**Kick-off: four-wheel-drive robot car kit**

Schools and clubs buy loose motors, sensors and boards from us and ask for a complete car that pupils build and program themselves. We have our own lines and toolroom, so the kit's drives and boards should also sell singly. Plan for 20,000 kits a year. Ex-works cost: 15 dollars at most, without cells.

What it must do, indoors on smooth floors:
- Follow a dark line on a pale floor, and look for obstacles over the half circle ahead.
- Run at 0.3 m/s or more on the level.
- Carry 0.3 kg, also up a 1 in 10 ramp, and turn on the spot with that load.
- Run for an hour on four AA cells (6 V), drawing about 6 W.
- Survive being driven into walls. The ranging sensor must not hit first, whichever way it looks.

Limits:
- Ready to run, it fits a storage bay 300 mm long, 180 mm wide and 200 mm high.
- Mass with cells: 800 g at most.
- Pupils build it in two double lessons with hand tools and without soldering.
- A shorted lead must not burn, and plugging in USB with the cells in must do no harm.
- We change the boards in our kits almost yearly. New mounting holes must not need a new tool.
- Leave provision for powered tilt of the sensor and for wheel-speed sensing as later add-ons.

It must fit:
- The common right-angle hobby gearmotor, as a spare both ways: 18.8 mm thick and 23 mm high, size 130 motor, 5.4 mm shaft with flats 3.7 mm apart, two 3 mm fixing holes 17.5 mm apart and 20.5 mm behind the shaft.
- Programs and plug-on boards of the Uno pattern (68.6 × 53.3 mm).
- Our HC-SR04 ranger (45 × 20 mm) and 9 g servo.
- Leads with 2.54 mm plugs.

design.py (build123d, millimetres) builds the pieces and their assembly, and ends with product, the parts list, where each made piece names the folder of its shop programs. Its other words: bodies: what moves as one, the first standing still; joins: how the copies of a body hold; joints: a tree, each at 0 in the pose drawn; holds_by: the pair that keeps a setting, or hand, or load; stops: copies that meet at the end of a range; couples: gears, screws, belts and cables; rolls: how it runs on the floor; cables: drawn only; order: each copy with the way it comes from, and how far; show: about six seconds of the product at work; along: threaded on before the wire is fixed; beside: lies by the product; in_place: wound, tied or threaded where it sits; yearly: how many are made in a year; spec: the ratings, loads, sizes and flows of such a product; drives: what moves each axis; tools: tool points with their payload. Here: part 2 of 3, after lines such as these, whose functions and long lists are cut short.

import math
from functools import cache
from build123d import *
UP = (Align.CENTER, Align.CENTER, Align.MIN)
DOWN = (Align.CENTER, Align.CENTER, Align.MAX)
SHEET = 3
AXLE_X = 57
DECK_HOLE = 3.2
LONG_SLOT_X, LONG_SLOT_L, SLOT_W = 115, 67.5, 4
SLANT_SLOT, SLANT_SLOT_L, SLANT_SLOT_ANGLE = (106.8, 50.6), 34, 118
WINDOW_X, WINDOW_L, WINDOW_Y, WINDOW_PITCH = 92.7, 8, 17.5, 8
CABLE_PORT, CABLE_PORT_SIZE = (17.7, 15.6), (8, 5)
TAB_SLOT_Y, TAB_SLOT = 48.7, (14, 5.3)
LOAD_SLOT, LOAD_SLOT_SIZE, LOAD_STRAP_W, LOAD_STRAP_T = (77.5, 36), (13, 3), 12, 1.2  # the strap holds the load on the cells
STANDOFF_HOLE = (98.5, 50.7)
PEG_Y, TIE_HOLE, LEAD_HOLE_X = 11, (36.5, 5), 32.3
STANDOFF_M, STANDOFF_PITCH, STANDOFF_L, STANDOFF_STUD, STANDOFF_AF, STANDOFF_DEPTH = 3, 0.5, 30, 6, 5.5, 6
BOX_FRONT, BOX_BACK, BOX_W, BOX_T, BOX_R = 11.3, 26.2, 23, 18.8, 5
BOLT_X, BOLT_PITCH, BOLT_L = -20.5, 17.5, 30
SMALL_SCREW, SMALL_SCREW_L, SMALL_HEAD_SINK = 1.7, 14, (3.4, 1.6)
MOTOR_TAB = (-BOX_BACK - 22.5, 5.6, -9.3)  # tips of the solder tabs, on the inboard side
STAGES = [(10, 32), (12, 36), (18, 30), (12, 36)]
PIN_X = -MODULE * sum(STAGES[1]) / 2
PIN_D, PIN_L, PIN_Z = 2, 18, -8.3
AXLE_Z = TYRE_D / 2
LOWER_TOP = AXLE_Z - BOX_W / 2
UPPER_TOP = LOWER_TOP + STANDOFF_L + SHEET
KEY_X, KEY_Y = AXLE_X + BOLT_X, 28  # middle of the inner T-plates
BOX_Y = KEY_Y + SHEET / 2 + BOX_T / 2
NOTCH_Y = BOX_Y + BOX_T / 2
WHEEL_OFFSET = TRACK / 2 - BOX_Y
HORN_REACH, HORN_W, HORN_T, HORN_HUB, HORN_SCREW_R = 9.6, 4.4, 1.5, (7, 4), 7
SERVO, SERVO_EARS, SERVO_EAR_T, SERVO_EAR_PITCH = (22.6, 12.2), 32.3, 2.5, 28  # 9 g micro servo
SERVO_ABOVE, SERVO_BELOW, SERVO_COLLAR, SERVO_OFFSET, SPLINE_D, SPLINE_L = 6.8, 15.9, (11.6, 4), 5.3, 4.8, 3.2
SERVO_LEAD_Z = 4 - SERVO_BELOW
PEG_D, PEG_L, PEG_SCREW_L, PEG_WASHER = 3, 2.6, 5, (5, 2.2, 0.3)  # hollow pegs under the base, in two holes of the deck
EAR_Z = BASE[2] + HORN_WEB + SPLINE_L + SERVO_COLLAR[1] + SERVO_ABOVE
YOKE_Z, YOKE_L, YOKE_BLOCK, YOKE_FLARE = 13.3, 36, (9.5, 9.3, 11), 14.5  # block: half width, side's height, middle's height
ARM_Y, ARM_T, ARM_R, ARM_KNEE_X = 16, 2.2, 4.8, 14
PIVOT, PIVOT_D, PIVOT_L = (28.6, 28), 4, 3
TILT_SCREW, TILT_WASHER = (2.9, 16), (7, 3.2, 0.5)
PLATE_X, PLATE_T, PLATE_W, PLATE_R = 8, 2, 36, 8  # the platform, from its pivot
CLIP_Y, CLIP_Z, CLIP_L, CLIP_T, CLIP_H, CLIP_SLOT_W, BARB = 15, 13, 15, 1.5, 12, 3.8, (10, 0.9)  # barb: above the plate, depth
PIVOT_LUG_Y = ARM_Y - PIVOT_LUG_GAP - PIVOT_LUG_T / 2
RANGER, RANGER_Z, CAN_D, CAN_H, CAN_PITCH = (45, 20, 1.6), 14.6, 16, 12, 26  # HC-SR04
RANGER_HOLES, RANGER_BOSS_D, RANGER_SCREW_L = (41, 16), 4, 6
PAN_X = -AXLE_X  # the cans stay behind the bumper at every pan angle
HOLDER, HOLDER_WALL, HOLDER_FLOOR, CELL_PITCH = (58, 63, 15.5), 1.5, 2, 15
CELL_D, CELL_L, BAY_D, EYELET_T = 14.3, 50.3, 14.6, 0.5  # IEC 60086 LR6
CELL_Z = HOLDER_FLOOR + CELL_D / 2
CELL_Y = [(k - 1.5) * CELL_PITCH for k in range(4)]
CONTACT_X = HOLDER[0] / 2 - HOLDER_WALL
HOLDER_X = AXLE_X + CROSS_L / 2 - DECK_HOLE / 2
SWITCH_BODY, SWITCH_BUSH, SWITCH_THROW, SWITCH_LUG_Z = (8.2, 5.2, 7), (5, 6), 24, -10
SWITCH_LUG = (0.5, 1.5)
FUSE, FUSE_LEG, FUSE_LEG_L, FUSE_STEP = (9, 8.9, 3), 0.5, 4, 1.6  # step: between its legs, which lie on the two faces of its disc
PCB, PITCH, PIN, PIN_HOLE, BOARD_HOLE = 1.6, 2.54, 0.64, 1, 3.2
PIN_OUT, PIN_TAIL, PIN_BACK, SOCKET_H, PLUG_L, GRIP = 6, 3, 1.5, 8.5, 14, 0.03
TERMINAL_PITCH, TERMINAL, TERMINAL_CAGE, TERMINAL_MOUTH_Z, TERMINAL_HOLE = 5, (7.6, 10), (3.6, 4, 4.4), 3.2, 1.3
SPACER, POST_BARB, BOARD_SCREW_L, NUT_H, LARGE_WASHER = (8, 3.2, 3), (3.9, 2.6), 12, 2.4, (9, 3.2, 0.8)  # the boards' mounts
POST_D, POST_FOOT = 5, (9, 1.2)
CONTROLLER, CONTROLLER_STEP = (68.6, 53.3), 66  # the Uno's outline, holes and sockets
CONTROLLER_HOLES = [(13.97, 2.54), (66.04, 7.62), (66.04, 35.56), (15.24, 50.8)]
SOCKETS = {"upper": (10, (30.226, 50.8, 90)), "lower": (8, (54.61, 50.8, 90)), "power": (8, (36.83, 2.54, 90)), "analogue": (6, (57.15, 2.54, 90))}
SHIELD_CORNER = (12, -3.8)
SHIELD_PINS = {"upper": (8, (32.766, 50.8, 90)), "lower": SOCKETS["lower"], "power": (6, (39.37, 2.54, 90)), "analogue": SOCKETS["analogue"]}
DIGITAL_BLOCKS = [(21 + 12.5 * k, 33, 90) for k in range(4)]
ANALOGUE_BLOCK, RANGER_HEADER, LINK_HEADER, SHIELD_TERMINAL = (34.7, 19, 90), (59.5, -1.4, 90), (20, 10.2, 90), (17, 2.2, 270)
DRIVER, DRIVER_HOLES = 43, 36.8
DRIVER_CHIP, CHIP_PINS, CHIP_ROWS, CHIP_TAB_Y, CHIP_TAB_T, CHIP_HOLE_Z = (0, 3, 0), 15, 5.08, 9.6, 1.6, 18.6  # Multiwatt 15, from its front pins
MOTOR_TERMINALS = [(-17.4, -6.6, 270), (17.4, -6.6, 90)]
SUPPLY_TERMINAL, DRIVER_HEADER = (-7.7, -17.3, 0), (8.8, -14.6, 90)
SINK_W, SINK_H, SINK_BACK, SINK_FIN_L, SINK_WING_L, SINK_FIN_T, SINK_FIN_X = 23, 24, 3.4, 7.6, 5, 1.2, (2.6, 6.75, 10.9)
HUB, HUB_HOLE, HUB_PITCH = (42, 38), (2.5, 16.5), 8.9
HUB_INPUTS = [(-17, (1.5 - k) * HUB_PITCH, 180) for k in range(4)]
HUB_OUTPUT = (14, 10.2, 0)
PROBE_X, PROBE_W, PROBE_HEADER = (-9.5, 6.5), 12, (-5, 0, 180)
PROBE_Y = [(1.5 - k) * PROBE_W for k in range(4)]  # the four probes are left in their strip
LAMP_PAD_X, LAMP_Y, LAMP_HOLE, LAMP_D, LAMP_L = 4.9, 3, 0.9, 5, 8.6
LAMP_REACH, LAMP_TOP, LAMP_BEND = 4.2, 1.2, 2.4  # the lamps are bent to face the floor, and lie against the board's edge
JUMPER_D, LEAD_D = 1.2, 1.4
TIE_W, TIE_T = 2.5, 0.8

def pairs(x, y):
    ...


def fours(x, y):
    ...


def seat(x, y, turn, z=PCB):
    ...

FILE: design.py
@cache
def make_lead_tie():
    """Through two holes of the deck, whose top is z = 0, and over the eight motor leads."""
    reach = TIE_HOLE[1] - 0.9
    half = [(reach, -SHEET), (reach, 1.6 * LEAD_D), (reach - 1, 2 * LEAD_D)]
    with BuildPart() as tie:
        with BuildSketch(Plane.YZ):
            inside = Polygon(*half, *[(-y, z) for y, z in half[::-1]], align=None)
            offset(amount=TIE_T)
            add(inside, mode=Mode.SUBTRACT)
            with Locations((0, -SHEET - TIE_T / 2)):
                Rectangle(4.5, 3.2, align=(Align.CENTER, Align.MAX))  # its head
        extrude(amount=TIE_W / 2, both=True)
    return tie.part


# Supply

@cache
def make_holder_tray():
    with BuildPart() as tray:
        Box(*HOLDER, align=UP)
        fillet(tray.edges().filter_by(Axis.X).group_by(Axis.Z)[-1], 3)
        with BuildSketch(Plane.YZ):
            with Locations(*[(y, HOLDER_FLOOR + BAY_D / 2) for y in CELL_Y]):
                Circle(BAY_D / 2)
                Rectangle(CELL_D - 0.8, CELL_D, align=(Align.CENTER, Align.MIN))  # the lips snap over the cells
        extrude(amount=CONTACT_X, both=True, mode=Mode.SUBTRACT)
        with BuildSketch(Plane.XZ):  # the walls dip for a finger
            with Locations((0, HOLDER[2])):
                Trapezoid(2 * CONTACT_X, 6, 40, align=(Align.CENTER, Align.MIN), rotation=180)
        extrude(amount=HOLDER[1], both=True, mode=Mode.SUBTRACT)
        with Locations(*[(0, y, HOLDER_FLOOR - 0.05) for y in (CELL_Y[0], CELL_Y[-1])]):
            CounterSinkHole(DECK_HOLE / 2, 3.36, counter_sink_angle=90)
        with Locations(*[(side * CONTACT_X, y, CELL_Z) for y in CELL_Y for side in (1, -1)]):
            Cylinder(1.2, 2 * HOLDER_WALL, rotation=(0, 90, 0), mode=Mode.SUBTRACT)
    return tray.part


def holder_contact(spring):
    """An eyelet through the end wall, whose inner face lies on z = 0; at a minus pole it carries a spring."""
    with BuildPart() as contact:
        Cylinder(2.6, EYELET_T, align=UP)
        Cylinder(1.2, HOLDER_WALL, align=DOWN)
        with Locations((0, 0, -HOLDER_WALL)):
            Cylinder(2, 0.5, align=DOWN)
        if spring:
            length, wire = 2 * CONTACT_X - CELL_L - EYELET_T + 0.03, 0.6  # as squeezed by the cell, from a free length of 11
            with BuildSketch(Plane.XZ):  # its coils as rings
                with Locations(*[(4.2 - 0.6 * k, wire / 2 + (length - wire) * k / 3) for k in range(4)]):
                    Circle(wire / 2)
            revolve(axis=Axis.Z)
            with BuildSketch(Plane.XZ):
                Polygon((2, 0), (4.3, 0), (2.5, length - 0.1), (2.1, length - 0.1), (3.6, 0.45), (2, 0.45), align=None)
            extrude(amount=0.2, both=True)
    return contact.part


@cache
def make_plus_contact():
    return holder_contact(False)


@cache
def make_minus_contact():
    return holder_contact(True)


@cache
def make_series_link():
    """Joins one cell's plus to the next one's minus, at +y."""
    with BuildPart() as link:
        with Locations((0, -CELL_PITCH / 2)):
            add(make_plus_contact())
        with Locations((0, CELL_PITCH / 2)):
            add(make_minus_contact())
        with Locations((0, 0, -HOLDER_WALL)):
            Box(1, CELL_PITCH, 0.4, align=DOWN)
    return link.part


@cache
def make_load_strap():
    """Through its slots in the deck, whose top is z = 0, and over the cells."""
    side, top = LOAD_SLOT[1] - LOAD_STRAP_T / 2, HOLDER_FLOOR + CELL_D + 0.1
    half = [(side, -SHEET), (side, top - 8.9), (side - 9.4, top)]
    with BuildPart() as strap:
        with BuildSketch(Plane.YZ):
            inside = Polygon(*half, *[(-y, z) for y, z in half[::-1]], align=None)
            offset(amount=LOAD_STRAP_T)
            add(inside, mode=Mode.SUBTRACT)
        extrude(amount=LOAD_STRAP_W / 2, both=True)
    return strap.part


@cache
def make_cell():
    with BuildPart() as cell:
        Cylinder(CELL_D / 2, CELL_L - 1.2, align=UP)
        chamfer(cell.edges().filter_by(GeomType.CIRCLE), 0.4)
        Cylinder(2.55, CELL_L, align=UP)
    return cell.part


@cache
def make_switch_body():
    """Its shoulder, which bears under the deck, lies on z = 0."""
    with BuildPart() as body:
        Box(*SWITCH_BODY, align=DOWN)
        Cylinder(SWITCH_BUSH[0] / 2, SWITCH_BUSH[1], align=UP)
        with GridLocations(2 * PITCH, 0, 2, 1):
            Box(*SWITCH_LUG, -SWITCH_LUG_Z, align=DOWN)
        with Locations((0, 0, SWITCH_BUSH[1] - 2)):
            Sphere(1.55, mode=Mode.SUBTRACT)
            Cone(1, 2, 2, align=UP, mode=Mode.SUBTRACT)
    return body.part


@cache
def make_switch_lever():
    with BuildPart() as lever:
        Sphere(1.5)
        Cone(0.7, 1.2, 9, align=UP)
        fillet(lever.edges().sort_by(Axis.Z)[-1], 0.8)
    return lever.part


@cache
def make_fuse():
    """One leg lies along x and ends on the middle of the holder's plus eyelet, whose face is z = 0; the other takes the lead."""
    with BuildPart() as fuse:
        with Locations((-FUSE_LEG_L - FUSE[0] / 2, PITCH, (FUSE_LEG + FUSE_STEP) / 2)):
            Box(*FUSE)
        fillet(fuse.edges(), 1.2)
        for k in (0, 1):
            with Locations((-FUSE_LEG_L - 1, 2 * PITCH * k, FUSE_LEG / 2 + FUSE_STEP * k)):
                Box(FUSE_LEG_L + 1, FUSE_LEG, FUSE_LEG, align=(Align.MIN, Align.CENTER, Align.CENTER))
    return fuse.part


# Boards and their connectors

def pin_field(pins, rows=1):
    return [((row - (rows - 1) / 2) * PITCH, ((pins - 1) / 2 - k) * PITCH) for row in range(rows) for k in range(pins)]


def pole_field(poles):
    return [((k - (poles - 1) / 2) * TERMINAL_PITCH, 0) for k in range(poles)]


CHIP_FIELD = [((k - (CHIP_PINS - 1) / 2) * PITCH / 2, CHIP_ROWS * (k % 2)) for k in range(CHIP_PINS)]


def bare_board(outline, screws, *fields):
    """fields: the place, pins and hole size of each part that is a piece of its own."""
    with BuildPart() as board:
        with BuildSketch():
            Polygon(*outline, align=None)
            with Locations(*screws):
                Circle(BOARD_HOLE / 2, mode=Mode.SUBTRACT)
            for place, pins, hole in fields:
                with Locations(seat(*place, 0)), Locations(*pins):
                    Circle(hole / 2, mode=Mode.SUBTRACT)
        extrude(amount=PCB)
    return board.part


def corners(x0, x1, width):
    return [(x0, -width / 2), (x1, -width / 2), (x1, width / 2), (x0, width / 2)]


def uno_outline(x0, y0):
    (length, width), step = CONTROLLER, CONTROLLER_STEP
    return [(x0, y0), (step, y0), (step, 2.5), (length, 5.1), (length, 38), (step, 40.6), (step, width - 1.5), (step - 1.5, width), (x0, width)]


@cache
def make_controller():
    return bare_board(uno_outline(0, 0), CONTROLLER_HOLES, *[(place, pin_field(n), PIN_HOLE) for n, place in SOCKETS.values()])


@cache
def make_shield():
    return bare_board(uno_outline(*SHIELD_CORNER), CONTROLLER_HOLES[1:], *[(place, pin_field(n), PIN_HOLE) for n, place in SHIELD_PINS.values()],
                      *[(place, pin_field(4, 3), PIN_HOLE) for place in DIGITAL_BLOCKS], (ANALOGUE_BLOCK, pin_field(6, 3), PIN_HOLE),
                      (RANGER_HEADER, pin_field(4), PIN_HOLE), (LINK_HEADER, pin_field(2), PIN_HOLE), (SHIELD_TERMINAL, pole_field(2), TERMINAL_HOLE))


@cache
def make_driver():
    return bare_board(corners(-DRIVER / 2, DRIVER / 2, DRIVER), fours(DRIVER_HOLES / 2, DRIVER_HOLES / 2), (DRIVER_CHIP, CHIP_FIELD, PIN_HOLE), (DRIVER_HEADER, pin_field(6), PIN_HOLE),
                      (SUPPLY_TERMINAL, pole_field(3), TERMINAL_HOLE), *[(place, pole_field(2), TERMINAL_HOLE) for place in MOTOR_TERMINALS])


@cache
def make_hub():
    return bare_board(corners(-HUB[0] / 2, HUB[0] / 2, HUB[1]), pairs(*HUB_HOLE), (HUB_OUTPUT, pin_field(6), PIN_HOLE), *[(place, pin_field(3), PIN_HOLE) for place in HUB_INPUTS])


@cache
def make_probe():
    return bare_board(corners(*PROBE_X, len(PROBE_Y) * PROBE_W), [(0, y) for y in PROBE_Y], *[((PROBE_HEADER[0], y, PROBE_HEADER[2]), pin_field(3), PIN_HOLE) for y in PROBE_Y],
                      *[((LAMP_PAD_X, y + side * LAMP_Y, 0), pin_field(2), LAMP_HOLE) for y in PROBE_Y for side in (1, -1)])


ANGLED = Location((PIN_BACK, 0, PITCH / 2), (0, 90, 0))  # where the bar of an angled header lies


@cache
def make_contacts(pins, rows=1, angled=False):
    # A header's separate pins as one piece
    with BuildPart() as contacts:
        with Locations(*[(x, y, -PIN_TAIL) for x, y in pin_field(pins, rows)]):
            Box(PIN, PIN, PIN_TAIL + ((PITCH + PIN) / 2 if angled else PITCH + PIN_OUT), align=UP)
        if angled:
            with Locations(ANGLED), Locations(*[(x, y, -PIN_BACK) for x, y in pin_field(pins)]):
                Box(PIN, PIN, PIN_BACK + PITCH + PIN_OUT, align=UP)
    return contacts.part


def pin_bar(pins, rows, height, depth, place=Location()):
    """A strip of square cells at the header pitch, each with a hole for its pin from z = 0."""
    with BuildPart() as bar:
        with BuildSketch(place):
            Rectangle(rows * PITCH, pins * PITCH)
            if pins > 1:
                with GridLocations(rows * PITCH, PITCH, 2, pins - 1):
                    Rectangle(0.4, 0.4, rotation=45, mode=Mode.SUBTRACT)
        extrude(amount=height)
        with Locations(place), Locations(*pin_field(pins, rows)):
            Box(PIN - GRIP, PIN - GRIP, depth, align=UP, mode=Mode.SUBTRACT)
    return bar.part


@cache
def make_header(pins, rows=1, angled=False):
    return pin_bar(pins, rows, PITCH, PITCH, ANGLED if angled else Location())


@cache
def make_plug(pins):
    with BuildPart() as plug:
        add(pin_bar(pins, 1, PLUG_L, PIN_OUT))
        with Locations(*[(x, y, PLUG_L) for x, y in pin_field(pins)]):
            Box(1.7, 1.7, PLUG_L - PIN_OUT, align=DOWN, mode=Mode.SUBTRACT)  # where the wires enter
    return plug.part


@cache
def make_link():
    return pin_bar(2, 1, PIN_OUT + 0.5, PIN_OUT)


@cache
def make_socket(pins):
    with BuildPart() as socket:
        add(pin_bar(pins, 1, SOCKET_H, PIN_OUT + 0.5, Location((0, 0, SOCKET_H), (180, 0, 0))))
        with Locations(*pin_field(pins)):
            Box(PIN, 0.4, PIN_TAIL, align=DOWN)
    return socket.part


@cache
def make_terminal_clamps(poles):
    with BuildPart() as clamps:
        with Locations(*pole_field(poles)):
            with Locations((0, 0, TERMINAL_MOUTH_Z)):
                Cylinder(0.5, TERMINAL_MOUTH_Z + PIN_TAIL, align=DOWN)
                Box(*TERMINAL_CAGE)
                Cylinder(1.7, TERMINAL[1] - 1 - TERMINAL_MOUTH_Z, align=UP)
            with Locations((0, 0, TERMINAL[1] - 1)):
                Box(0.6, 4, 1.6, mode=Mode.SUBTRACT)
            with Locations((0, 0, TERMINAL_MOUTH_Z)):
                Box(2.8, 4, 3, mode=Mode.SUBTRACT)
    return clamps.part


@cache
def make_terminal(poles):
    """The wires enter from -y."""
    deep, high = TERMINAL
    with BuildPart() as block:
        with BuildSketch(Plane.YZ):
            Polygon((-deep / 2, 0), (deep / 2, 0), (deep / 2, high - 4), (2.6, high), (-2.6, high), (-deep / 2, high - 4), align=None)
        extrude(amount=poles * TERMINAL_PITCH / 2, both=True)
        with Locations(*pole_field(poles)):
            Hole(0.5)
            with Locations((0, 0, TERMINAL_MOUTH_Z)):
                Box(*TERMINAL_CAGE, mode=Mode.SUBTRACT)
                Cylinder(1.8, high, align=UP, mode=Mode.SUBTRACT)
            with Locations((0, -deep / 2, TERMINAL_MOUTH_Z)):
                Box(3.4, deep, 3.4, mode=Mode.SUBTRACT)
    return block.part


@cache
def make_bridge_body():
    with BuildPart() as body:
        with Locations((0, CHIP_TAB_Y - CHIP_TAB_T, 4)):
            Box(20, 3.2, 10.7, align=(Align.CENTER, Align.MAX, Align.MIN))
    return body.part


@cache
def make_bridge_frame():
    """The L298's tab and legs."""
    with BuildPart() as frame:
        with BuildSketch(Plane.XZ.offset(-CHIP_TAB_Y)) as tab:
            Polygon((-10, 4), (10, 4), (10, 21.5), (-10, 21.5), align=None)
            chamfer(tab.vertices().group_by(Axis.Y)[-1], 1.5)
            with Locations((0, CHIP_HOLE_Z)):
                Circle(1.85, mode=Mode.SUBTRACT)
        extrude(amount=CHIP_TAB_T)
        with Locations(*[(x, y, -PIN_TAIL) for x, y in CHIP_FIELD]):
            Box(0.7, 0.5, PIN_TAIL + 4, align=UP)
        with Locations(*[(x, 2.75, 4) for x, y in CHIP_FIELD if not y]):
            Box(0.7, 6, 0.5, align=DOWN)
    return frame.part


@cache
def make_heat_sink():
    """The face for the chip lies on y = 0."""
    with BuildPart() as sink:
        with BuildSketch() as section:
            Rectangle(SINK_W, SINK_BACK, align=(Align.CENTER, Align.MIN))
            with Locations(*[(side * x, SINK_BACK) for x in SINK_FIN_X for side in (1, -1)]):
                Rectangle(SINK_FIN_T, SINK_FIN_L, align=(Align.CENTER, Align.MIN))
            with GridLocations(2 * SINK_FIN_X[-1], 0, 2, 1):
                Rectangle(SINK_FIN_T, SINK_WING_L, align=(Align.CENTER, Align.MAX))
            fillet(section.vertices(), 0.4)
        extrude(amount=SINK_H)
        with Locations((0, 0, CHIP_HOLE_Z)):
            Cylinder(1.5, 2 * SINK_BACK, rotation=(90, 0, 0), mode=Mode.SUBTRACT)  # tapped M3
    return sink.part


@cache
def make_lamp():
    """A 5 mm infrared emitter or receiver, from the middle of its pads."""
    with BuildPart() as lamp:
        with Locations((LAMP_REACH, 0, LAMP_TOP)):
            Cylinder(LAMP_D / 2, LAMP_L, align=DOWN)
            fillet(lamp.edges().sort_by(Axis.Z)[0], 2.3)
            Cylinder(2.9, 1, align=DOWN)
        for _, y in pin_field(2):
            with BuildSketch(Plane.XZ.offset(-y)):
                with BuildLine():
                    FilletPolyline((0, -PIN_TAIL), (0, LAMP_BEND), (LAMP_REACH, LAMP_BEND), (LAMP_REACH, LAMP_TOP - 0.5), radius=1)
                    offset(amount=0.25)
                make_face()
            extrude(amount=0.25, both=True)
    return lamp.part


# Accessories

def usb_grip(width, height):
    with BuildPart() as grip:
        with Locations((-9, 0)):
            Box(18, width, height, align=UP)
        fillet(grip.edges().filter_by(Axis.X), 2.5)
        with Locations((-23, 0, height / 2)):
            Cone(2.8, 3.8, 10, rotation=(0, 90, 0))
    return grip.part


def usb_shell(width, height, length, grip_height):
    with BuildPart() as shell:
        with Locations((length / 2, 0, grip_height / 2)):
            Box(length, width, height)
        offset(amount=-0.4, openings=shell.faces().sort_by(Axis.X)[-1])
    return shell.part


USB_A_GRIP, USB_B_GRIP = (16, 8), (12, 11)


@cache
def make_usb_a_grip():
    return usb_grip(*USB_A_GRIP)


@cache
def make_usb_a_shell():
    return usb_shell(12, 4.5, 12, USB_A_GRIP[1])


@cache
def make_usb_b_grip():
    return usb_grip(*USB_B_GRIP)


@cache
def make_usb_b_shell():
    return usb_shell(8, 7.3, 12, USB_B_GRIP[1])


# Standard parts

@cache
def make_screw(d, length, head, height, point):
    """A cross-recessed pan head screw; point is the length of a self-tapping tip."""
    tip, taper = (0.1 * d, point) if point else (0.38 * d, 0.12 * d)
    with BuildPart() as screw:
        with BuildSketch(Plane.XZ):
            with BuildLine():
                Polyline((0.28 * head, height), (0, height), (0, -length), (tip, -length), (d / 2, taper - length), (d / 2, 0), (head / 2, 0), (head / 2, 0.45 * height))
                TangentArc((0.28 * head, height), (head / 2, 0.45 * height), tangent=(1, -0.05))
            make_face()
        revolve(axis=Axis.Z)
        for turn in (0, 90):
            with Locations(Location((0, 0, height), (0, 0, turn))):
                Box(0.52 * head, 0.12 * head, 1.1 * height, mode=Mode.SUBTRACT)
    return screw.part


def make_m3_screw(length):
    return make_screw(3, length, 5.6, 2.4, 0)


def make_tapping_screw(d, length):
    return make_screw(d, length, 1.9 * d, 0.83 * d, 0.8 * d)


@cache
def make_countersunk_screw(length=10):
    with BuildPart() as screw:
        Cone(1.5, 3.36, 1.86, align=DOWN)
        Cylinder(1.5, length, align=DOWN)
        with BuildSketch():
            RegularPolygon(1, 6, major_radius=False)
        extrude(amount=-1.2, mode=Mode.SUBTRACT)
    return screw.part


@cache
def make_nut(d, flats, height):
    with BuildPart() as nut:
        Cylinder(0.59 * flats, height, align=UP)
        chamfer(nut.edges().filter_by(GeomType.CIRCLE), 0.08 * flats)
        with BuildSketch():
            RegularPolygon(flats / 2, 6, major_radius=False)
        extrude(amount=height, mode=Mode.INTERSECT)
        Hole(d / 2)
    return nut.part


def make_m3_nut():
    return make_nut(3, 5.5, NUT_H)


@cache
def make_standoff():
    with BuildPart() as standoff:
        Cylinder(0.59 * STANDOFF_AF, STANDOFF_L, align=UP)
        chamfer(standoff.edges().filter_by(GeomType.CIRCLE), 0.08 * STANDOFF_AF)  # turned ends, which cut the hexagon's corners
        with BuildSketch():
            RegularPolygon(STANDOFF_AF / 2, 6, major_radius=False, rotation=30)
        extrude(amount=STANDOFF_L, mode=Mode.INTERSECT)
        with Locations((0, 0, STANDOFF_L)):
            Cylinder(STANDOFF_M / 2, STANDOFF_DEPTH, align=DOWN, mode=Mode.SUBTRACT)  # female thread, at its major diameter
        Cylinder(STANDOFF_M / 2 - 0.65 * STANDOFF_PITCH, 1.5 * STANDOFF_PITCH, align=DOWN)  # undercut
        with Locations((0, 0, -1.5 * STANDOFF_PITCH)):
            Cylinder(STANDOFF_M / 2, STANDOFF_STUD - 1.5 * STANDOFF_PITCH, align=DOWN)  # stud
        chamfer(standoff.edges().group_by(Axis.Z)[0], 0.6 * STANDOFF_PITCH)
    return standoff.part


@cache
def make_ring(outside, bore, height):
    with BuildPart() as ring:
        Cylinder(outside / 2, height, align=UP)
        Hole(bore / 2)
    return ring.part


@cache
def make_board_post():
    """Snaps into a board's hole; its foot sticks to the deck, where the paper is peeled off."""
    with BuildPart() as post:
        Cylinder(POST_D / 2, SPACER[2], align=DOWN)
        with Locations((0, 0, -SPACER[2])):
            Cylinder(POST_FOOT[0] / 2, POST_FOOT[1], align=UP)
        Cylinder(BOARD_HOLE / 2 - 0.05, PCB, align=UP)
        with Locations((0, 0, PCB)):
            Cone(POST_BARB[0] / 2, 1.1, POST_BARB[1], align=UP)
        Box(1.2, POST_BARB[0], PCB + POST_BARB[1], align=UP, mode=Mode.SUBTRACT)
    return post.part


@cache
def make_gear_pin():
    with BuildPart() as pin:
        Cylinder(PIN_D / 2, PIN_L, align=UP)
        chamfer(pin.edges().filter_by(GeomType.CIRCLE), 0.2)
    return pin.part



def frame(origin, x, z):
    return Plane(origin, x_dir=x, z_dir=z).location


def spot(place, *point):
    return (place * Pos(*point)).position


def way(place, *direction):
    return spot(place, *direction) - place.position


FLIP = Rot(180, 0, 0)
CORNERS = {"front left": (-1, -1), "front right": (-1, 1), "rear left": (1, -1), "rear right": (1, 1)}
GEARBOXES = [frame((sx * AXLE_X, sy * BOX_Y, AXLE_Z), (sx, 0, 0), (0, sy, 0)) for sx, sy in CORNERS.values()]
MOTORS = [box * frame((-BOX_BACK, 0, 0), (0, 1, 0), (1, 0, 0)) for box in GEARBOXES]
WHEELS = [box * Pos(0, 0, WHEEL_OFFSET) for box in GEARBOXES]
T_PLATES = [frame((sx * KEY_X, sy * y + SHEET / 2, LOWER_TOP - SHEET), (1, 0, 0), (0, -1, 0)) for sx, sy in CORNERS.values() for y in (KEY_Y, NOTCH_Y + SHEET / 2)]
BOLTS = [box * Pos(x, y) for box in GEARBOXES for x, y in pairs(BOLT_X, BOLT_PITCH / 2)]
STANDOFFS = [Pos(x, y, LOWER_TOP) for x, y in fours(*STANDOFF_HOLE)]

HUB_PLACE = seat(HUB_HOLE[1] - LONG_SLOT_X, 0, 90, UPPER_TOP + SPACER[2])  # on top, where its trimmers are set
DRIVER_PLACE = seat(LONG_SLOT_X - DRIVER_HOLES / 2, 0, -90, LOWER_TOP + SPACER[2])
PROBE_PLACE = Pos((WINDOW_L - DECK_HOLE) / 2 - WINDOW_X, 0, LOWER_TOP - SHEET - SPACER[2] - PCB)  # under the nose, with the lamps behind the board
PROBES = [PROBE_PLACE * Pos(0, y) for y in PROBE_Y]
CONTROLLER_PLACE = seat(CABLE_PORT[0] + 2, -CABLE_PORT[1], 90, UPPER_TOP + SPACER[2]) * Pos(*CONTROLLER_HOLES[0]).inverse()
SHIELD_PLACE = CONTROLLER_PLACE * Pos(0, 0, PCB + SOCKET_H + PITCH)
BOARD_MOUNTS = [*[DRIVER_PLACE * Pos(side * DRIVER_HOLES / 2, DRIVER_HOLES / 2) for side in (1, -1)], *[PROBES[k] * Pos(0, 0, PCB) * FLIP for k in (0, -1)],
                CONTROLLER_PLACE * Pos(*CONTROLLER_HOLES[0]), HUB_PLACE * Pos(*HUB_HOLE)]
BOARD_POSTS = [*[DRIVER_PLACE * Pos(side * DRIVER_HOLES / 2, -DRIVER_HOLES / 2) for side in (1, -1)],  # where no hole of the deck lies under the board's
               *[CONTROLLER_PLACE * Pos(*p) for p in CONTROLLER_HOLES[1:]], HUB_PLACE * Pos(HUB_HOLE[0], -HUB_HOLE[1])]
UNDER_DECK = -SPACER[2] - SHEET
LEAD_TIE = Pos(TIE_HOLE[0], 0, LOWER_TOP)
BRIDGE = DRIVER_PLACE * seat(*DRIVER_CHIP)
TERMINALS = [DRIVER_PLACE * seat(*p) for p in MOTOR_TERMINALS] + [SHIELD_PLACE * seat(*SHIELD_TERMINAL)]
SUPPLY_PLACE = DRIVER_PLACE * seat(*SUPPLY_TERMINAL)

SENSOR_HEADERS = [probe * seat(*PROBE_HEADER) for probe in PROBES] + [HUB_PLACE * seat(*p) for p in HUB_INPUTS]
HUB_HEADER = HUB_PLACE * seat(*HUB_OUTPUT)
LOGIC_HEADER = DRIVER_PLACE * seat(*DRIVER_HEADER)
STACKING = {name: SHIELD_PLACE * seat(*place, 0) * FLIP for name, (pins, place) in SHIELD_PINS.items()}
SIX_PIN_HEADERS = [LOGIC_HEADER, STACKING["power"], STACKING["analogue"]]
EIGHT_PIN_HEADERS = [STACKING["upper"], STACKING["lower"]]
DIGITAL_HEADERS = [SHIELD_PLACE * seat(*p) for p in DIGITAL_BLOCKS]
ANALOGUE_HEADER, FOUR_PIN_HEADER, TWO_PIN_HEADER = (SHIELD_PLACE * seat(*p) for p in (ANALOGUE_BLOCK, RANGER_HEADER, LINK_HEADER))
SOCKET_PLACES = {name: CONTROLLER_PLACE * seat(*place) for name, (pins, place) in SOCKETS.items()}

HEAD = seat(PAN_X, 0, 180, UPPER_TOP)
SERVO_PLACE = HEAD * Location((0, 0, EAR_Z), (0, 180, 0))
YOKE = HEAD * Pos(0, 0, YOKE_Z)
PLATFORM = YOKE * Pos(PIVOT[0], 0, PIVOT[1])
RANGER_PLACE = PLATFORM * frame((PLATE_X + PLATE_T + CLIP_H, 0, RANGER_Z), (0, 1, 0), (1, 0, 0))
HORN_FACE = PLATFORM * frame((0, -ARM_Y - ARM_T - HORN_T, 0), (1, 0, 0), (0, -1, 0))
BASE_MOUNTS = [HEAD * Pos(x, y, -SHEET) * FLIP for x, y in pairs(0, PEG_Y)]

HOLDER_PLACE = seat(HOLDER_X, 0, 180, UPPER_TOP)
HOLDER_MOUNTS = [HOLDER_PLACE * Pos(0, y) for y in (CELL_Y[0], CELL_Y[-1])]
NUT_SEATS = [place * Pos(0, 0, UNDER_DECK) for place in BOARD_MOUNTS] + [place * Pos(0, 0, -SHEET) for place in HOLDER_MOUNTS]
SWITCH_PLACE = seat(0, -TAB_SLOT_Y, -90, UPPER_TOP - SHEET)  # its body bears across the slot
SWITCH_LEVER = SWITCH_PLACE * Location((0, 0, SWITCH_BUSH[1] - 2), (0, SWITCH_THROW / 2, 0))


def holder_end(side, y):
    """On the inner face of an end wall, with z looking in."""
    return HOLDER_PLACE * frame((side * CONTACT_X, y, CELL_Z), (0, 0, side), (-side, 0, 0))


FUSE_PLACE = frame(spot(holder_end(1, CELL_Y[-1]), 0, 0, -HOLDER_WALL - 0.5), (0, 1, 0), (-1, 0, 0))  # on the plus contact, flat before the holder's end wall
ON_BAR = Pos(0, 0, PITCH)
SENSOR_PLUGS = [header * ANGLED * ON_BAR for header in SENSOR_HEADERS]
BRIDGE_PLUGS = [DIGITAL_HEADERS[k] * Pos(-PITCH, PITCH / 2) * ON_BAR for k in (2, 1)]  # D7 to D5, and D11 to D9
SERVO_PLUG = DIGITAL_HEADERS[3] * seat(0, 1.5 * PITCH, 90, PITCH)
HUB_PLUG, LOGIC_PLUG = HUB_HEADER * ANGLED * ON_BAR, LOGIC_HEADER * ON_BAR
ANALOGUE_PLUG, HUB_SUPPLY_PLUG = ANALOGUE_HEADER * Pos(-PITCH, -PITCH) * ON_BAR, ANALOGUE_HEADER * seat(PITCH / 2, -2.5 * PITCH, 90, PITCH)  # A2 to A5
LOGIC_SUPPLY_PLUG = ANALOGUE_HEADER * Pos(0, 2.5 * PITCH) * ON_BAR
PARKED_LINK = TWO_PIN_HEADER * Pos(0, PITCH / 2) * seat(PITCH / 2, 0, 90, PITCH)  # on one pin, so that the servo's rail is parted from the 5 V
RANGER_PLUGS = [FOUR_PIN_HEADER * ON_BAR, RANGER_PLACE * frame((0, RANGER[1] / 2, -PITCH / 2), (0, 0, 1), (0, 1, 0))]

USB_A, USB_B = seat(-88, -100, 180, 0), seat(2, -94, 0, 0)
SPARE_STRIP = frame((75, -100, PITCH / 2), (0, 0, 1), (0, -1, 0))
SPARE_HORN = Pos(75, -122)

# Electrics
# Rails: 6 V from four AA cells (0.7 ohm with contacts and fuse), through fuse and switch to the shield's terminal: 1.3 A running, 2.5 A with all four wheels stalled, when it sags to 4.2 V.
# It feeds the driver's Vs (0.9 A, 2 A stalled), the shield's step-up converter (0.3 A) and, through a Schottky diode, the shield's digital rows with the servo (0.1 A, 0.65 A at a start).
# 7.2 V from that converter, which works down to 2.5 V, to VIN; 5 V from the controller's regulator (0.21 A of its 0.4 A) for processor, ranger, hub, probes and the driver's logic.
# The shield's link is parked, and the one of the driver's own regulator is left off. The decks part at the shield's terminal and plugs, which are reached from above.
# Left motors: bridge B, right motors: bridge A of the L298 (2 A each), by the red and black leads; ENA, IN1, IN2 from D5 to D7, IN3, IN4, ENB from D9 to D11.
# Each red lead is on the same tab of its motor, so the two wheels of a side turn one way; the program reverses one side.
# Servo: D3, by its own lead. Ranger: A0 and A1, four jumpers. Probes: three jumpers each to the hub, whose outputs go to A2 to A5.
# There is no brake, stop button or fan, and no fork reads the discs.
RAINBOW = ["#7a4a2a", "#d42a1e", "#f07f1a", "#f2d21f", "#2c9a48", "#2460c8", "#7d3fa8", "#9a9a9a", "#f2f2f2", "#1a1a1a"]
BROWN, RED, ORANGE, YELLOW, GREEN, BLUE, PURPLE, GREY, WHITE, BLACK = RAINBOW
AHEAD, BACK, RISE, FALL = Vector(-1, 0, 0), Vector(1, 0, 0), Vector(0, 0, 1), Vector(0, 0, -1)


def wire(colour, d, *points):
    """Each point is a place, the way the wire runs there and, unless that is the chassis, its body."""
    return {"d": d, "finish": f"{colour} plastic", "through": [[body[0] if body else "chassis", Vector(at), Vector(heading).normalized()] for at, heading, *body in points]}


def tail(plug, pins, k, sense=1):
    """Where jumper k leaves its plug, or with sense -1 enters it."""
    return spot(plug, *pin_field(pins)[k], PLUG_L), way(plug, 0, 0, sense)


def jumper(colour, *points, d=JUMPER_D, plugs=2):
    """A wire that runs on inside its plugs, as far as the pins; one with a single plug has it at the end."""
    (first, out, *body), (last, inward) = points[0], points[-1]
    return wire(colour, d, *[(first - out * (PLUG_L - PIN_OUT), out, *body)] * (plugs - 1), *points, (last + inward * (PLUG_L - PIN_OUT), inward))


def mouth(terminal, poles, k, lift=0, sense=-1):
    """Where a lead enters pole k of a terminal, or with sense 1 leaves it."""
    return spot(terminal, pole_field(poles)[k][0], -1, TERMINAL_MOUTH_Z + lift), way(terminal, 0, -sense, 0)


def motor_leads():
    for box, (sx, sy) in zip(GEARBOXES, CORNERS.values()):
        for pole, colour in enumerate((RED, BLACK)):
            start = spot(box, MOTOR_TAB[0], MOTOR_TAB[1] * (1 - 2 * pole), MOTOR_TAB[2])
            lane, level = LEAD_D * (pole + 0.5), LOWER_TOP + LEAD_D * (1 + sx / 2)
            end, heading = mouth(TERMINALS[sy < 0], 2, pole, 0.75 * sx)
            yield wire(colour, LEAD_D, (start, (0, -sy, 0)), ((start.X + 12, sy * (lane + 9), level + 4 + (start.Z - AXLE_Z) / 4), (1, -sy * 0.7, -0.2)), ((TIE_HOLE[0], sy * lane, level), BACK),
                       ((AXLE_X + 3, sy * (lane + 6), level + 0.5), (1, sy * 0.6, 0)), ((AXLE_X + 16 - lane, sy * (lane + 21), level + 2), (0.7, sy, 0.4)),
                       (end + Vector(-6.5, sy * 11, -0.5), (1, 0, 0.1)), (end + Vector(0, sy * 4.5, 0), heading), (end, heading))


def supply_leads():
    minus, leg = spot(holder_end(1, CELL_Y[0]), 0, 0, -HOLDER_WALL - 0.5), spot(FUSE_PLACE, -1, 2 * PITCH, FUSE_LEG / 2 + FUSE_STEP)
    inlet, lug = (spot(SWITCH_PLACE, x, 0, SWITCH_LUG_Z + 1) for x in (PITCH, -PITCH))
    gap, key = Vector(TAB_SLOT[0] / 2 - 1.6, -TAB_SLOT_Y - 0.6, UPPER_TOP), Vector(KEY_X - 5, -KEY_Y, UPPER_TOP - SHEET / 2)

    def to_shield(pole, lift):
        end, inward = mouth(TERMINALS[2], 2, pole, lift)
        return (end + Vector(5, -11, -2 + 2 * pole), AHEAD), (end - inward * 4, inward), (end, inward)

    yield wire(RED, LEAD_D, (leg, AHEAD), (leg + Vector(-6.5, -8, 1), (-0.3, -1, -0.1)), ((gap.X + 6, gap.Y, UPPER_TOP + 5), AHEAD), (gap, (0, -0.3, -1)),
               (inlet + Vector(4.2, 0.3, 1.6), (-1, -0.1, -1)), (inlet, AHEAD))
    yield wire(RED, LEAD_D, (lug, (0, 1, 0.5)), ((7, -KEY_Y - 12, UPPER_TOP - 8), (1, 0.6, 0.1)), (key + Vector(-7, -1, -4.5), BACK), (key, RISE),
               (key + Vector(0.5, 0.5, 14), RISE), *to_shield(1, 0.75))
    yield wire(BLACK, LEAD_D, (minus, AHEAD), (minus + Vector(-5.5, -9, 4), (0, -1, 0.4)), ((minus.X - 5.5, -14, minus.Z + 11), (0, -1, 0)), *to_shield(0, 0.75))
    for pole, colour in enumerate((RED, BLACK)):
        start, heading = mouth(SUPPLY_PLACE, 3, pole, 0, 1)
        hole = Vector(LEAD_HOLE_X, (0.5 - pole) * LEAD_D, UPPER_TOP - SHEET)
        yield wire(colour, LEAD_D, (start, heading), (start + heading * 5, heading), (hole + Vector(12, 0, -11), (-1, -0.1, 0.3)), (hole, RISE), (hole + RISE * SHEET, RISE),
                   (hole + Vector(0, -14, 17 - 3 * pole), (0, -1, 0.3)), *to_shield(1 - pole, -0.75))


def through_key_slot(k):
    """Jumper k of seven, from above the shield down to the driver's side of the upper deck."""
    at = Vector(KEY_X - 5.2 + 1.3 * (k // 2), KEY_Y + 1.3 * (k % 2 - 0.5), UPPER_TOP)
    return (at + Vector(0, -2, 28), (0, 0.2, -1)), (at + FALL * 2, FALL), (at + Vector(0.5, -5, -5.8 - 1.3 * (k % 2)), (0.2, -1, -0.1))


def bridge_jumpers():
    for k, colour in enumerate(RAINBOW[3:9]):
        (start, heading), (end, inward) = tail(BRIDGE_PLUGS[k // 3], 3, 2 - k % 3), tail(LOGIC_PLUG, 6, k, -1)
        yield jumper(colour, (start, heading), ((12, 21 - 1.3 * k, start.Z + 15), (1, 0.3, 0)), *through_key_slot(k), (end + Vector(-7, 1, 6), (1, -0.3, 0)), (end, inward))
    (start, heading), (end, inward) = tail(LOGIC_SUPPLY_PLUG, 1, 0), mouth(SUPPLY_PLACE, 3, 2)
    yield wire(RED, JUMPER_D, (start - heading * (PLUG_L - PIN_OUT), heading), (start, heading), (start + Vector(14, 10, 11), (1, 0.8, 0)), *through_key_slot(6), (end - inward * 9, inward), (end, inward))


def hub_jumpers():
    ends = [tail(HUB_SUPPLY_PLUG, 2, k, -1) for k in (0, 1)] + [tail(ANALOGUE_PLUG, 4, k, -1) for k in range(4)]
    for k, (colour, (end, inward)) in enumerate(zip((RED, BROWN, ORANGE, YELLOW, GREEN, BLUE), ends)):
        (start, heading), lane = tail(HUB_PLUG, 6, k), 44 - 1.3 * k
        yield jumper(colour, (start, heading), ((-WINDOW_X, lane, start.Z + 2), BACK), ((-KEY_X, lane, start.Z + 10), (1, 0, 0.6)),
                     ((end.X - 5, end.Y + 12, end.Z + 7 + 0.5 * k), (0.5, -1, 0.1)), (end, inward))


def probe_jumpers():
    for n in range(4):
        for k, colour in enumerate(RAINBOW[(0, 3, 6, 0)[n]:][:3]):
            (start, heading), (end, inward), lane = tail(SENSOR_PLUGS[n], 3, 2 - k), tail(SENSOR_PLUGS[4 + n], 3, k, -1), 3 * n + k
            slant = seat(-SLANT_SLOT[0], -SLANT_SLOT[1], SLANT_SLOT_ANGLE, UPPER_TOP - SHEET / 2)
            slot = spot(slant, 3 - 1.25 * lane, 0, 0)
            yield jumper(colour, (start, heading), ((-LONG_SLOT_X - 1, start.Y, LOWER_TOP - 1), RISE), ((-LONG_SLOT_X, start.Y - 9, LOWER_TOP + 18 - lane), (0.1, -1, 0.4)),
                         (slot + FALL * 5, RISE), (slot + RISE * 2, RISE), (((slot.X + end.X) / 2, (slot.Y + end.Y) / 2 - 2, end.Z + 2), (end.X - slot.X, end.Y - slot.Y, 0)), (end, inward))


def head_wires():
    for k, colour in enumerate((ORANGE, RED, BROWN)):
        y, (end, inward) = 1.15 * (1 - k), tail(SERVO_PLUG, 3, k, -1)
        start = spot(SERVO_PLACE, SERVO[0] / 2 - SERVO_OFFSET - 1, -y, SERVO_LEAD_Z)
        yield jumper(colour, (start, BACK, "head"), (start + Vector(9, 0, 4), (1, 0, 1), "head"), ((PAN_X + 24, y + 8, end.Z + 26), (1, 0.8, 0)), (end + Vector(-2, -1, 14), (0.2, 0.1, -1)),
                     (end, inward), d=1.1, plugs=1)
    for k, colour in enumerate((GREEN, BLUE, PURPLE, GREY)):  # Vcc, Trig, Echo and Gnd, in the same order on shield and ranger
        y, (end, inward) = 1.3 * (k - 1.5), tail(RANGER_PLUGS[0], 4, k, -1)
        yield jumper(colour, (*tail(RANGER_PLUGS[1], 4, k), "platform"), (spot(PLATFORM, 13, -y, 53), (1, 0, 1), "platform"), ((PAN_X + 10, y, UPPER_TOP + 106), BACK),
                     (end + Vector(-9, -4, 36), (0.6, 0.3, -1)), (end, inward))


def usb_cord():
    a, b = spot(USB_A, -28, 0, USB_A_GRIP[1] / 2), spot(USB_B, -28, 0, USB_B_GRIP[1] / 2)
    yield wire("#3f8fd8", 4, (a, BACK), ((-38, -102, 2), (1, -0.2, 0)), ((-18, -125, 2), (0, -1, 0)), ((-42, -148, 2), AHEAD), ((-66, -125, 2), (0, 1, 0)), ((-50, -101, 7.4), (1, 0.7, 0)), (b, BACK))


def copies(name, *numbers):
    return [f"{name}-{n}" for n in numbers]


def put(names, come_from=RISE, travel=40, **more):
    return {"put": [names] if isinstance(names, str) else names, "from": Vector(come_from), "travel": travel, **more}


def gearmotor_steps(n, box):
    out, two = way(box, 0, 0, 1), (2 * n - 1, 2 * n)
    motor = [put([f"Motor can-{n}", f"Motor end cap-{n}", f"Motor rotor-{n}"]), put(f"Pinion-{n}", way(box, 1, 0, 0), 12)]
    steps = [put(f"Gearbox case-{n}"), put(f"Gear pin-{n}", out), put(f"Crown gear-{n}", out), put(f"Second gear-{n}", out), put(f"@motor {n}", out), put(f"Third gear-{n}", out),
             put(f"Output gear-{n}", out), put(f"Gearbox lid-{n}", out), put(copies("Case screw", *two), out), put(f"Motor strap-{n}", way(box, -1, 0, 0)), put(f"Encoder disc-{n}", -out)]
    return [{"group": f"motor {n}", "steps": motor}, {"group": f"gearmotor {n}", "steps": steps}, put(f"T-plate-{two[0]}", FALL), put(f"@gearmotor {n}"), put(f"T-plate-{two[1]}", FALL),
            put(copies("Motor bolt", *two), out), put(copies("Motor nut", *two), -out, 8)]


def header_step(kind, n, come_from=RISE):
    return put([f"{kind} header-{n}", f"{kind} contacts-{n}"], come_from, 15)


def terminal_step(kind, n):
    return put([f"{kind} terminal-{n}", f"{kind} clamps-{n}"], RISE, 15)


def board_steps(group, *mounts):
    """Stands a board on its spacers and screws it down."""
    side = way(BOARD_MOUNTS[mounts[0] - 1], 0, 0, 1)
    return [put(copies("Board spacer", *mounts), side), put(f"@{group}", side), put(copies("Board screw", *mounts), side),
            put(copies("Large washer", *mounts), -side), put(copies("Board nut", *mounts), -side)]


def plug_step(name, place):
    return put(name, way(place, 0, 0, 1), 8)


def bought(name, material, finish, grams, **more):
    return {"bought": name, "material": material, "finish": finish, "grams": grams, **more}


def made(folder, material, finish, **more):
    return {"folder": folder, "material": material, "finish": finish, **more}


def thread(male, d, pitch, start, end):
    return {"male": male, "d": d, "pitch": pitch, "from": [0, 0, start], "to": [0, 0, end]}


def header_pieces(kind, name, pins, colour="black"):
    return {f"{kind} header": bought(name, "PA6-GF30", f"{colour} plastic", 0.02 * pins), f"{kind} contacts": bought(name, "brass", "tin", 0.04 * pins)}


def terminal_pieces(kind, poles):
    name = f"screw terminal block, {poles} poles, 5.00 mm, 10 A"
    return {f"{kind} terminal": bought(name, "PA6", "#2a7fdc plastic", 0.25 * poles), f"{kind} clamps": bought(name, "brass", "nickel", 0.5 * poles)}


MOTOR_NAME = "small brushed DC motor 130, 6 V, 9600 rpm, 1.2 A stalled, knurled shaft, with 100 nF suppression capacitor"  # the capacitor, under the end cap
SERVO_NAME = "hobby servo micro 9 g, plastic gears, potentiometer, 0.18 N m"
RANGER_NAME = "ultrasonic distance sensor HC-SR04, 5 V, 15 mA"
HOLDER_NAME = "battery holder 4 x AA, 58 x 63 x 15.5, eyelets to solder to, 6 V"
SWITCH_NAME = "sub-miniature toggle switch, bush M5x0.5, on-off, 3 A"
BRIDGE_NAME = "dual full bridge L298N, Multiwatt 15, 2 A a channel"
USB_NAME = "USB lead, A to B, 0.3 m"
MASKED, GEARBOX_YELLOW, WHEEL_YELLOW, NATURAL = "#dcb48e plastic", "#f7e32e plastic", "#f4d923 plastic", "white plastic"
UNITS = list(enumerate(zip(CORNERS, GEARBOXES), 1))
TRAIN = [("third gear", "wheel", "Third gear", "Output gear"), ("second gear", "third gear", "Second gear", "Third gear"),
         ("crown gear", "second gear", "Crown gear", "Second gear"), ("rotor", "crown gear", "Pinion", "Crown gear")]
HEADER_COUNTS = {"Sensor": 8, "Hub": 1, "Two-pin": 1, "Four-pin": 1, "Six-pin": 3, "Eight-pin": 2, "Digital": 4, "Analogue": 1, "Spare": 1}
TILT_RANGE = [-5, 104]

product = {
    "name": "Car",
    "yearly": 20000,
    "pieces": {
        "Deck": made("deck", "acrylic", MASKED),
        "T-plate": made("t_plate", "acrylic", MASKED),
        "Gearbox case": made("gearbox_case", "ABS", GEARBOX_YELLOW),
        "Gearbox lid": made("gearbox_lid", "ABS", GEARBOX_YELLOW),
        "Pinion": made("pinion", "acetal (POM)", NATURAL),
        "Crown gear": made("crown_gear", "PA6", NATURAL),
        "Second gear": made("second_gear", "acetal (POM)", NATURAL),
        "Third gear": made("third_gear", "PA6", NATURAL),
        "Output gear": made("output_gear", "acetal (POM)", NATURAL),
        "Motor strap": made("motor_strap", "TPU", "clear"),
        "Rim": made("rim", "ABS", WHEEL_YELLOW),
        "Tyre": made("tyre", "TPE", "black rubber"),  # a hard grade, 85 Shore A, which slips sideways in a turn
        "Encoder disc": made("encoder_disc", "ABS", "black plastic"),
        "Head base": made("head_base", "ABS", "black plastic"),
        "Left yoke": made("left_yoke", "ABS", "black plastic"),
        "Right yoke": made("right_yoke", "ABS", "black plastic"),
        "Platform": made("platform", "ABS", "black plastic"),
        "Tilt spring": made("tilt_spring", "spring steel", "steel"),
        "Controller board": made("controller_board", "FR4", "blue plastic"),
        "Shield board": made("shield_board", "FR4", "blue plastic"),
        "Driver board": made("driver_board", "FR4", "red plastic"),
        "Infrared hub board": made("hub_board", "FR4", "red plastic"),
        "Probe board": made("probe_board", "FR4", "red plastic"),
        "Heat sink": made("heat_sink", "aluminium 6063-T6", "black anodised"),
        "Motor can": bought(MOTOR_NAME, "steel", "zinc steel", 9.5),
        "Motor end cap": bought(MOTOR_NAME, "PA6", "black plastic", 1.3),
        "Motor rotor": bought(MOTOR_NAME, "steel", "steel", 6),
        "Gear pin": {"bought": f"ISO2338 {PIN_D}x{PIN_L}"},
        "Servo case": bought(SERVO_NAME, "PC", "#2448c8 plastic", 8.3),
        "Servo output": bought(SERVO_NAME, "acetal (POM)", NATURAL, 0.5),
        "Cross horn": bought("servo horn, four arms, 20-tooth spline", "PA6", NATURAL, 0.3),
        "Single horn": bought("servo horn, one arm, 20-tooth spline", "PA6", NATURAL, 0.2),
        "Double horn": bought("servo horn, two arms, 20-tooth spline", "PA6", NATURAL, 0.3),
        "Ranger board": bought(RANGER_NAME, "FR4", "#1c56a8 plastic", 4),
        "Ranger cans": bought(RANGER_NAME, "aluminium", "aluminium", 4.3),
        "Ranger mesh": bought(RANGER_NAME, "steel", "dark grey paint", 0.2),
        "Lead tie": bought("cable tie 2.5 x 100, nylon, 80 N", "PA6", "black plastic", 0.2, flexible=True),
        "Load strap": bought("hook-and-loop strap 12 x 400, nylon", "PA6", "black plastic", 3, flexible=True),
        "Holder tray": bought(HOLDER_NAME, "PP", "black plastic", 13),
        "Holder link": bought(HOLDER_NAME, "spring steel", "nickel", 0.6, flexible=True),
        "Holder plus contact": bought(HOLDER_NAME, "brass", "brass", 0.2),
        "Holder minus contact": bought(HOLDER_NAME, "spring steel", "nickel", 0.4, flexible=True),
        "Cell": bought("alkaline cell AA, 1.5 V, 2.4 Ah", "steel", "#3a3f46 paint", 23),
        "Switch body": bought(SWITCH_NAME, "brass", "nickel", 1.6, threads=[thread(True, SWITCH_BUSH[0], 0.5, 0, SWITCH_BUSH[1])]),
        "Switch lever": bought(SWITCH_NAME, "brass", "chrome", 0.3),
        "Switch nut": bought("thin panel nut M5x0.5, hexagon 7, 1.6 thick, brass", "brass", "nickel", 0.3, threads=[thread(False, SWITCH_BUSH[0], 0.5, 0, 1.6)]),
        "Fuse": bought("resettable fuse, radial, 16 V, holds 2 A, trips at 4 A", "epoxy", "#d9a93a plastic", 0.5),
        "Bridge chip": bought(BRIDGE_NAME, "epoxy", "black plastic", 1.4),
        "Bridge lead frame": bought(BRIDGE_NAME, "copper", "tin", 4.6),
        "Infrared emitter": bought("infrared LED 5 mm, 940 nm, 20 mA", "epoxy", "clear", 0.3),
        "Infrared receiver": bought("phototransistor 5 mm with daylight filter", "epoxy", "black plastic", 0.3),
        **terminal_pieces("Two-pole", 2), **terminal_pieces("Supply", 3),
        **header_pieces("Sensor", "pin header 1x3, 2.54 mm pitch, angled", 3, "yellow"), **header_pieces("Hub", "pin header 1x6, 2.54 mm pitch, angled", 6, "yellow"),
        **header_pieces("Two-pin", "pin header 1x2, 2.54 mm pitch, straight", 2), "Supply link": bought("jumper link, 2.54 mm pitch, 3 A", "PBT-GF30 with brass contacts", "yellow plastic", 0.1),
        **header_pieces("Four-pin", "pin header 1x4, 2.54 mm pitch, straight", 4), **header_pieces("Six-pin", "pin header 1x6, 2.54 mm pitch, straight", 6),
        **header_pieces("Eight-pin", "pin header 1x8, 2.54 mm pitch, straight", 8), **header_pieces("Digital", "pin header 3x4, 2.54 mm pitch, straight", 12),
        **header_pieces("Analogue", "pin header 3x6, 2.54 mm pitch, straight", 18), **header_pieces("Spare", "pin header 1x40, 2.54 mm pitch, straight", 40),
        **{f"{word}-way socket": bought(f"pin socket 1x{n}, 2.54 mm pitch", "PBT-GF30 with brass contacts", "black plastic", 0.09 * n) for word, n in (("Six", 6), ("Eight", 8), ("Ten", 10))},
        **{f"{word}-way plug": bought(f"jumper lead ends, female, {n} side by side, 2.54 mm pitch", "PA6", "black plastic", 0.12 * n) for word, n in (("One", 1), ("Two", 2), ("Three", 3), ("Four", 4), ("Six", 6))},
        "USB A plug": bought(USB_NAME, "PVC", "#3f8fd8 plastic", 4), "USB A shell": bought(USB_NAME, "steel", "nickel", 1.5),
        "USB B plug": bought(USB_NAME, "PVC", "#3f8fd8 plastic", 4), "USB B shell": bought(USB_NAME, "steel", "nickel", 1.5),
        "Standoff": bought("male-female hexagon standoff M3 x 30 + 6, 5.5 across flats, brass", "brass", "brass", 6.68,
                           threads=[thread(True, STANDOFF_M, STANDOFF_PITCH, -1.5 * STANDOFF_PITCH, -STANDOFF_STUD), thread(False, STANDOFF_M, STANDOFF_PITCH, STANDOFF_L, STANDOFF_L - STANDOFF_DEPTH)]),
        "Board post": bought("snap-in board support with a self-adhesive foot, 3 high, for a 3.2 hole, nylon", "PA6", NATURAL, 0.15),
        "Board spacer": bought("round spacer M3 x 3, bore 3.2, outside 8, nylon", "PA6", NATURAL, 0.14),
        "Large washer": bought("large or penny washer ISO7093 M3, 9 x 0.8, zinc steel", "steel", "zinc steel", 0.35),
        "Motor bolt": {"bought": f"ISO7045 M3x{BOLT_L}"}, "Deck screw": {"bought": "ISO7045 M3x8"}, "Board screw": {"bought": f"ISO7045 M3x{BOARD_SCREW_L}"},
        "Sink screw": {"bought": "ISO7045 M3x5"}, "Holder screw": {"bought": "ISO10642 M3x10"}, "Base screw": {"bought": f"TAPPING {SMALL_SCREW}x{PEG_SCREW_L}"},
        "Motor nut": {"bought": "ISO4032 M3"}, "Standoff nut": {"bought": "ISO4032 M3"}, "Board nut": {"bought": "ISO4032 M3"}, "Holder nut": {"bought": "ISO4032 M3"},
        "Base washer": {"bought": "ISO7089 M2"}, "Ranger screw": {"bought": f"TAPPING {SMALL_SCREW}x{RANGER_SCREW_L}"},
        "Case screw": {"bought": f"TAPPING {SMALL_SCREW}x{SMALL_SCREW_L}"}, "Yoke screw": {"bought": f"TAPPING {SMALL_SCREW}x{SMALL_SCREW_L}"},
        "Horn screw": {"bought": f"TAPPING {SMALL_SCREW}x4"}, "Centre screw": {"bought": "TAPPING 2x6"},
        "Tilt screw": {"bought": f"TAPPING {TILT_SCREW[0]}x{TILT_SCREW[1]}"}, "Tilt washer": {"bought": "ISO7089 M3"},
    },
    "bodies": {
        "chassis": ["Deck-1"],
        **{f"{corner} {body}": [f"{piece}-{n}" for piece in pieces] for n, (corner, box) in UNITS for body, pieces in (
            ("wheel", ["Output gear", "Rim", "Tyre", "Encoder disc"]), ("third gear", ["Third gear"]), ("second gear", ["Second gear"]),
            ("crown gear", ["Crown gear"]), ("rotor", ["Motor rotor", "Pinion"]))},
        "head": ["Servo case-1", "Left yoke-1", "Right yoke-1", "Yoke screw-1", "Yoke screw-2", "Single horn-1"],
        "platform": ["Platform-1", "Ranger board-1", "Ranger cans-1", "Ranger mesh-1", "Ranger screw-1", "Ranger screw-2", "Four-way plug-3", "Tilt screw-1", "Tilt spring-1", "Tilt washer-1"],
        "switch lever": ["Switch lever-1"],
    },
    "joins": [
        *[[f"{a}-{n}", f"{b}-{n}", how] for n in range(1, 5) for a, b, how in (
            ("Pinion", "Motor rotor", "press"), ("Rim", "Output gear", "press"), ("Encoder disc", "Output gear", "press"),
            ("Tyre", "Rim", "press"),  # stretched on
            ("Motor strap", "Gearbox case", "snap"), ("Motor strap", "Gearbox lid", "snap"))],  # stretched over the hooks
        *[[part, "Probe board-1", "solder"] for name in ("Sensor contacts", "Infrared emitter", "Infrared receiver") for part in copies(name, 1, 2, 3, 4)],
        *[[part, "Infrared hub board-1", "solder"] for part in [*copies("Sensor contacts", 5, 6, 7, 8), "Hub contacts-1"]],
        *[[part, "Driver board-1", "solder"] for part in ["Bridge lead frame-1", "Six-pin contacts-1", "Supply clamps-1", *copies("Two-pole clamps", 1, 2)]],
        *[[part, "Controller board-1", "solder"] for part in ["Ten-way socket-1", "Six-way socket-1", *copies("Eight-way socket", 1, 2)]],
        *[[part, "Shield board-1", "solder"] for part in [*copies("Six-pin contacts", 2, 3), *copies("Eight-pin contacts", 1, 2), *copies("Digital contacts", 1, 2, 3, 4),
                                                         "Analogue contacts-1", "Two-pin contacts-1", "Four-pin contacts-1", "Two-pole clamps-3"]],
        *[[f"{kind} header-{n}", f"{kind} contacts-{n}", "press"] for kind, count in HEADER_COUNTS.items() for n in range(1, count + 1)],
        # Plugs, sockets and the link hold by their spring contacts, and pull off by hand
        *[[f"Three-way plug-{n}", f"Sensor contacts-{n}", "press"] for n in range(1, 9)],
        *[[*pair, "press"] for pair in (
            ("Eight-pin contacts-1", "Ten-way socket-1"), ("Eight-pin contacts-2", "Eight-way socket-1"), ("Six-pin contacts-2", "Eight-way socket-2"), ("Six-pin contacts-3", "Six-way socket-1"),
            ("Three-way plug-9", "Digital contacts-3"), ("Three-way plug-10", "Digital contacts-2"), ("Three-way plug-11", "Digital contacts-4"), ("Two-way plug-1", "Analogue contacts-1"),
            ("Four-way plug-1", "Analogue contacts-1"), ("Four-way plug-2", "Four-pin contacts-1"), ("Four-way plug-3", "Ranger cans-1"),
            ("Six-way plug-1", "Hub contacts-1"), ("Six-way plug-2", "Six-pin contacts-1"), ("Supply link-1", "Two-pin contacts-1"), ("One-way plug-1", "Analogue contacts-1"))],
        ["Lead tie-1", "Deck-1", "tie"], ["Load strap-1", "Deck-2", "tie"], ["Fuse-1", "Holder plus contact-1", "solder"],
        *[[f"Board post-{n}", f"{board} board-1", "snap"] for n, board in enumerate(["Driver"] * 2 + ["Controller"] * 3 + ["Infrared hub"], 1)],
        *[[f"Board post-{n}", f"Deck-{deck}", "glue"] for n, deck in enumerate([1] * 2 + [2] * 4, 1)],
        *[[f"Cell-{n}", "Holder tray-1", "snap"] for n in range(1, 5)],
    ],
    "joints": [
        *[{"name": f"{corner} {body}", "type": "hinge", "on": "chassis", "moves": f"{corner} {body}", "at": spot(box, x, 0, 0), "axis": way(box, *axis)} for n, (corner, box) in UNITS
          for body, x, axis in (("wheel", 0, (0, 0, 1)), ("third gear", PIN_X, (0, 0, 1)), ("second gear", 0, (0, 0, 1)), ("crown gear", PIN_X, (0, 0, 1)), ("rotor", -BOX_BACK, (-1, 0, 0)))],
        {"name": "pan", "type": "hinge", "on": "chassis", "moves": "head", "at": spot(SERVO_PLACE, 0, 0, SERVO_ABOVE + SERVO_COLLAR[1]), "axis": RISE, "range": [-90, 90]},
        {"name": "tilt", "type": "hinge", "on": "head", "moves": "platform", "at": spot(PLATFORM, 0, PIVOT_LUG_Y, 0), "axis": [0, 1, 0], "range": TILT_RANGE,
         "holds_by": ["Tilt washer-1", "Single horn-1"]},
        {"name": "power", "type": "hinge", "on": "chassis", "moves": "switch lever", "at": SWITCH_LEVER.position, "axis": way(SWITCH_LEVER, 0, 1, 0), "range": [-SWITCH_THROW, 0],
         "holds_by": ["Switch body-1", "Switch lever-1"]},
    ],
    "stops": [{"joint": "tilt", "at": angle, "between": ["Platform-1", "Left yoke-1"]} for angle in TILT_RANGE],
    "couples": [{"follows": f"{corner} {follows}", "drive": f"{corner} {drive}", "ratio": (1 if follows == "rotor" else -1) * wheel / pinion, "between": [f"{a}-{n}", f"{b}-{n}"]}
                for n, (corner, box) in UNITS for (follows, drive, a, b), (pinion, wheel) in zip(TRAIN, STAGES[::-1])],
    "rolls": {"along": AHEAD, "wheels": [[f"{corner} wheel", f"Tyre-{n}"] for n, (corner, box) in UNITS]},
    "drives": [  # the wheels' figures hold on four AA cells behind the L298, 0.5 A a stalled motor; on a stiff 6 V a gearmotor gives 0.08 N m and 200 rpm
        # A turn on the spot at a friction of 0.6 takes 0.023 N m a wheel, and 0.032 with the payload spread evenly: loaded, or on carpet, the car turns in arcs
        *[{"joint": f"{corner} wheel", "by": [f"Motor can-{n}", f"Motor rotor-{n}"], "rated": 0.02, "peak": 0.033, "speed": 800} for n, (corner, box) in UNITS],
        {"joint": "pan", "by": ["Servo case-1", "Servo output-1"], "rated": 0.06, "peak": 0.18, "speed": 500},
    ],
    "tools": [{"on": "Deck-2", "at": [HOLDER_X, 0, UPPER_TOP + HOLDER_FLOOR + CELL_D], "payload_kg": 0.3}],  # on the cells, under the strap
    "cables": [*motor_leads(), *supply_leads(), *bridge_jumpers(), *hub_jumpers(), *probe_jumpers(), *head_wires(), *usb_cord()],
    "beside": ["USB A plug-1", "USB A shell-1", "USB B plug-1", "USB B shell-1", "Spare header-1", "Spare contacts-1", "Double horn-1"],
    "order": [  # the driver's leads are screwed in before the upper deck goes down, the shield's after it; cables have no steps
        put("Deck-1"),
        *[step for n, (corner, box) in UNITS for step in gearmotor_steps(n, box)],
        {"put": ["Lead tie-1"], "in_place": "tied"},
        {"group": "bridge", "steps": [put("Heat sink-1"), put(["Bridge chip-1", "Bridge lead frame-1"], AHEAD), put("Sink screw-1", AHEAD)]},
        {"group": "driver", "steps": [put("Driver board-1"), put("@bridge"), header_step("Six-pin", 1), terminal_step("Supply", 1), terminal_step("Two-pole", 1), terminal_step("Two-pole", 2),
                                      put(copies("Board post", 1, 2), FALL)]},
        *board_steps("driver", 1, 2),
        {"group": "probes", "steps": [put("Probe board-1"), *[step for n in range(1, 5) for step in (
            header_step("Sensor", n), put(f"Infrared emitter-{n}"), put(f"Infrared receiver-{n}"), plug_step(f"Three-way plug-{n}", SENSOR_PLUGS[n - 1]))]]},
        *board_steps("probes", 3, 4), plug_step("Six-way plug-2", LOGIC_PLUG),
        put(copies("Standoff", 1, 2, 3, 4)), put(copies("Standoff nut", 1, 2, 3, 4), FALL),
        {"group": "sensor", "steps": [put("Platform-1"), put(["Ranger board-1", "Ranger cans-1", "Ranger mesh-1"], AHEAD),
                                      put(copies("Ranger screw", 1, 2), AHEAD), plug_step("Four-way plug-3", RANGER_PLUGS[1])]},
        {"group": "base", "steps": [put("Head base-1"), put("Cross horn-1"), put(copies("Horn screw", 1, 2, 3, 4), FALL)]},
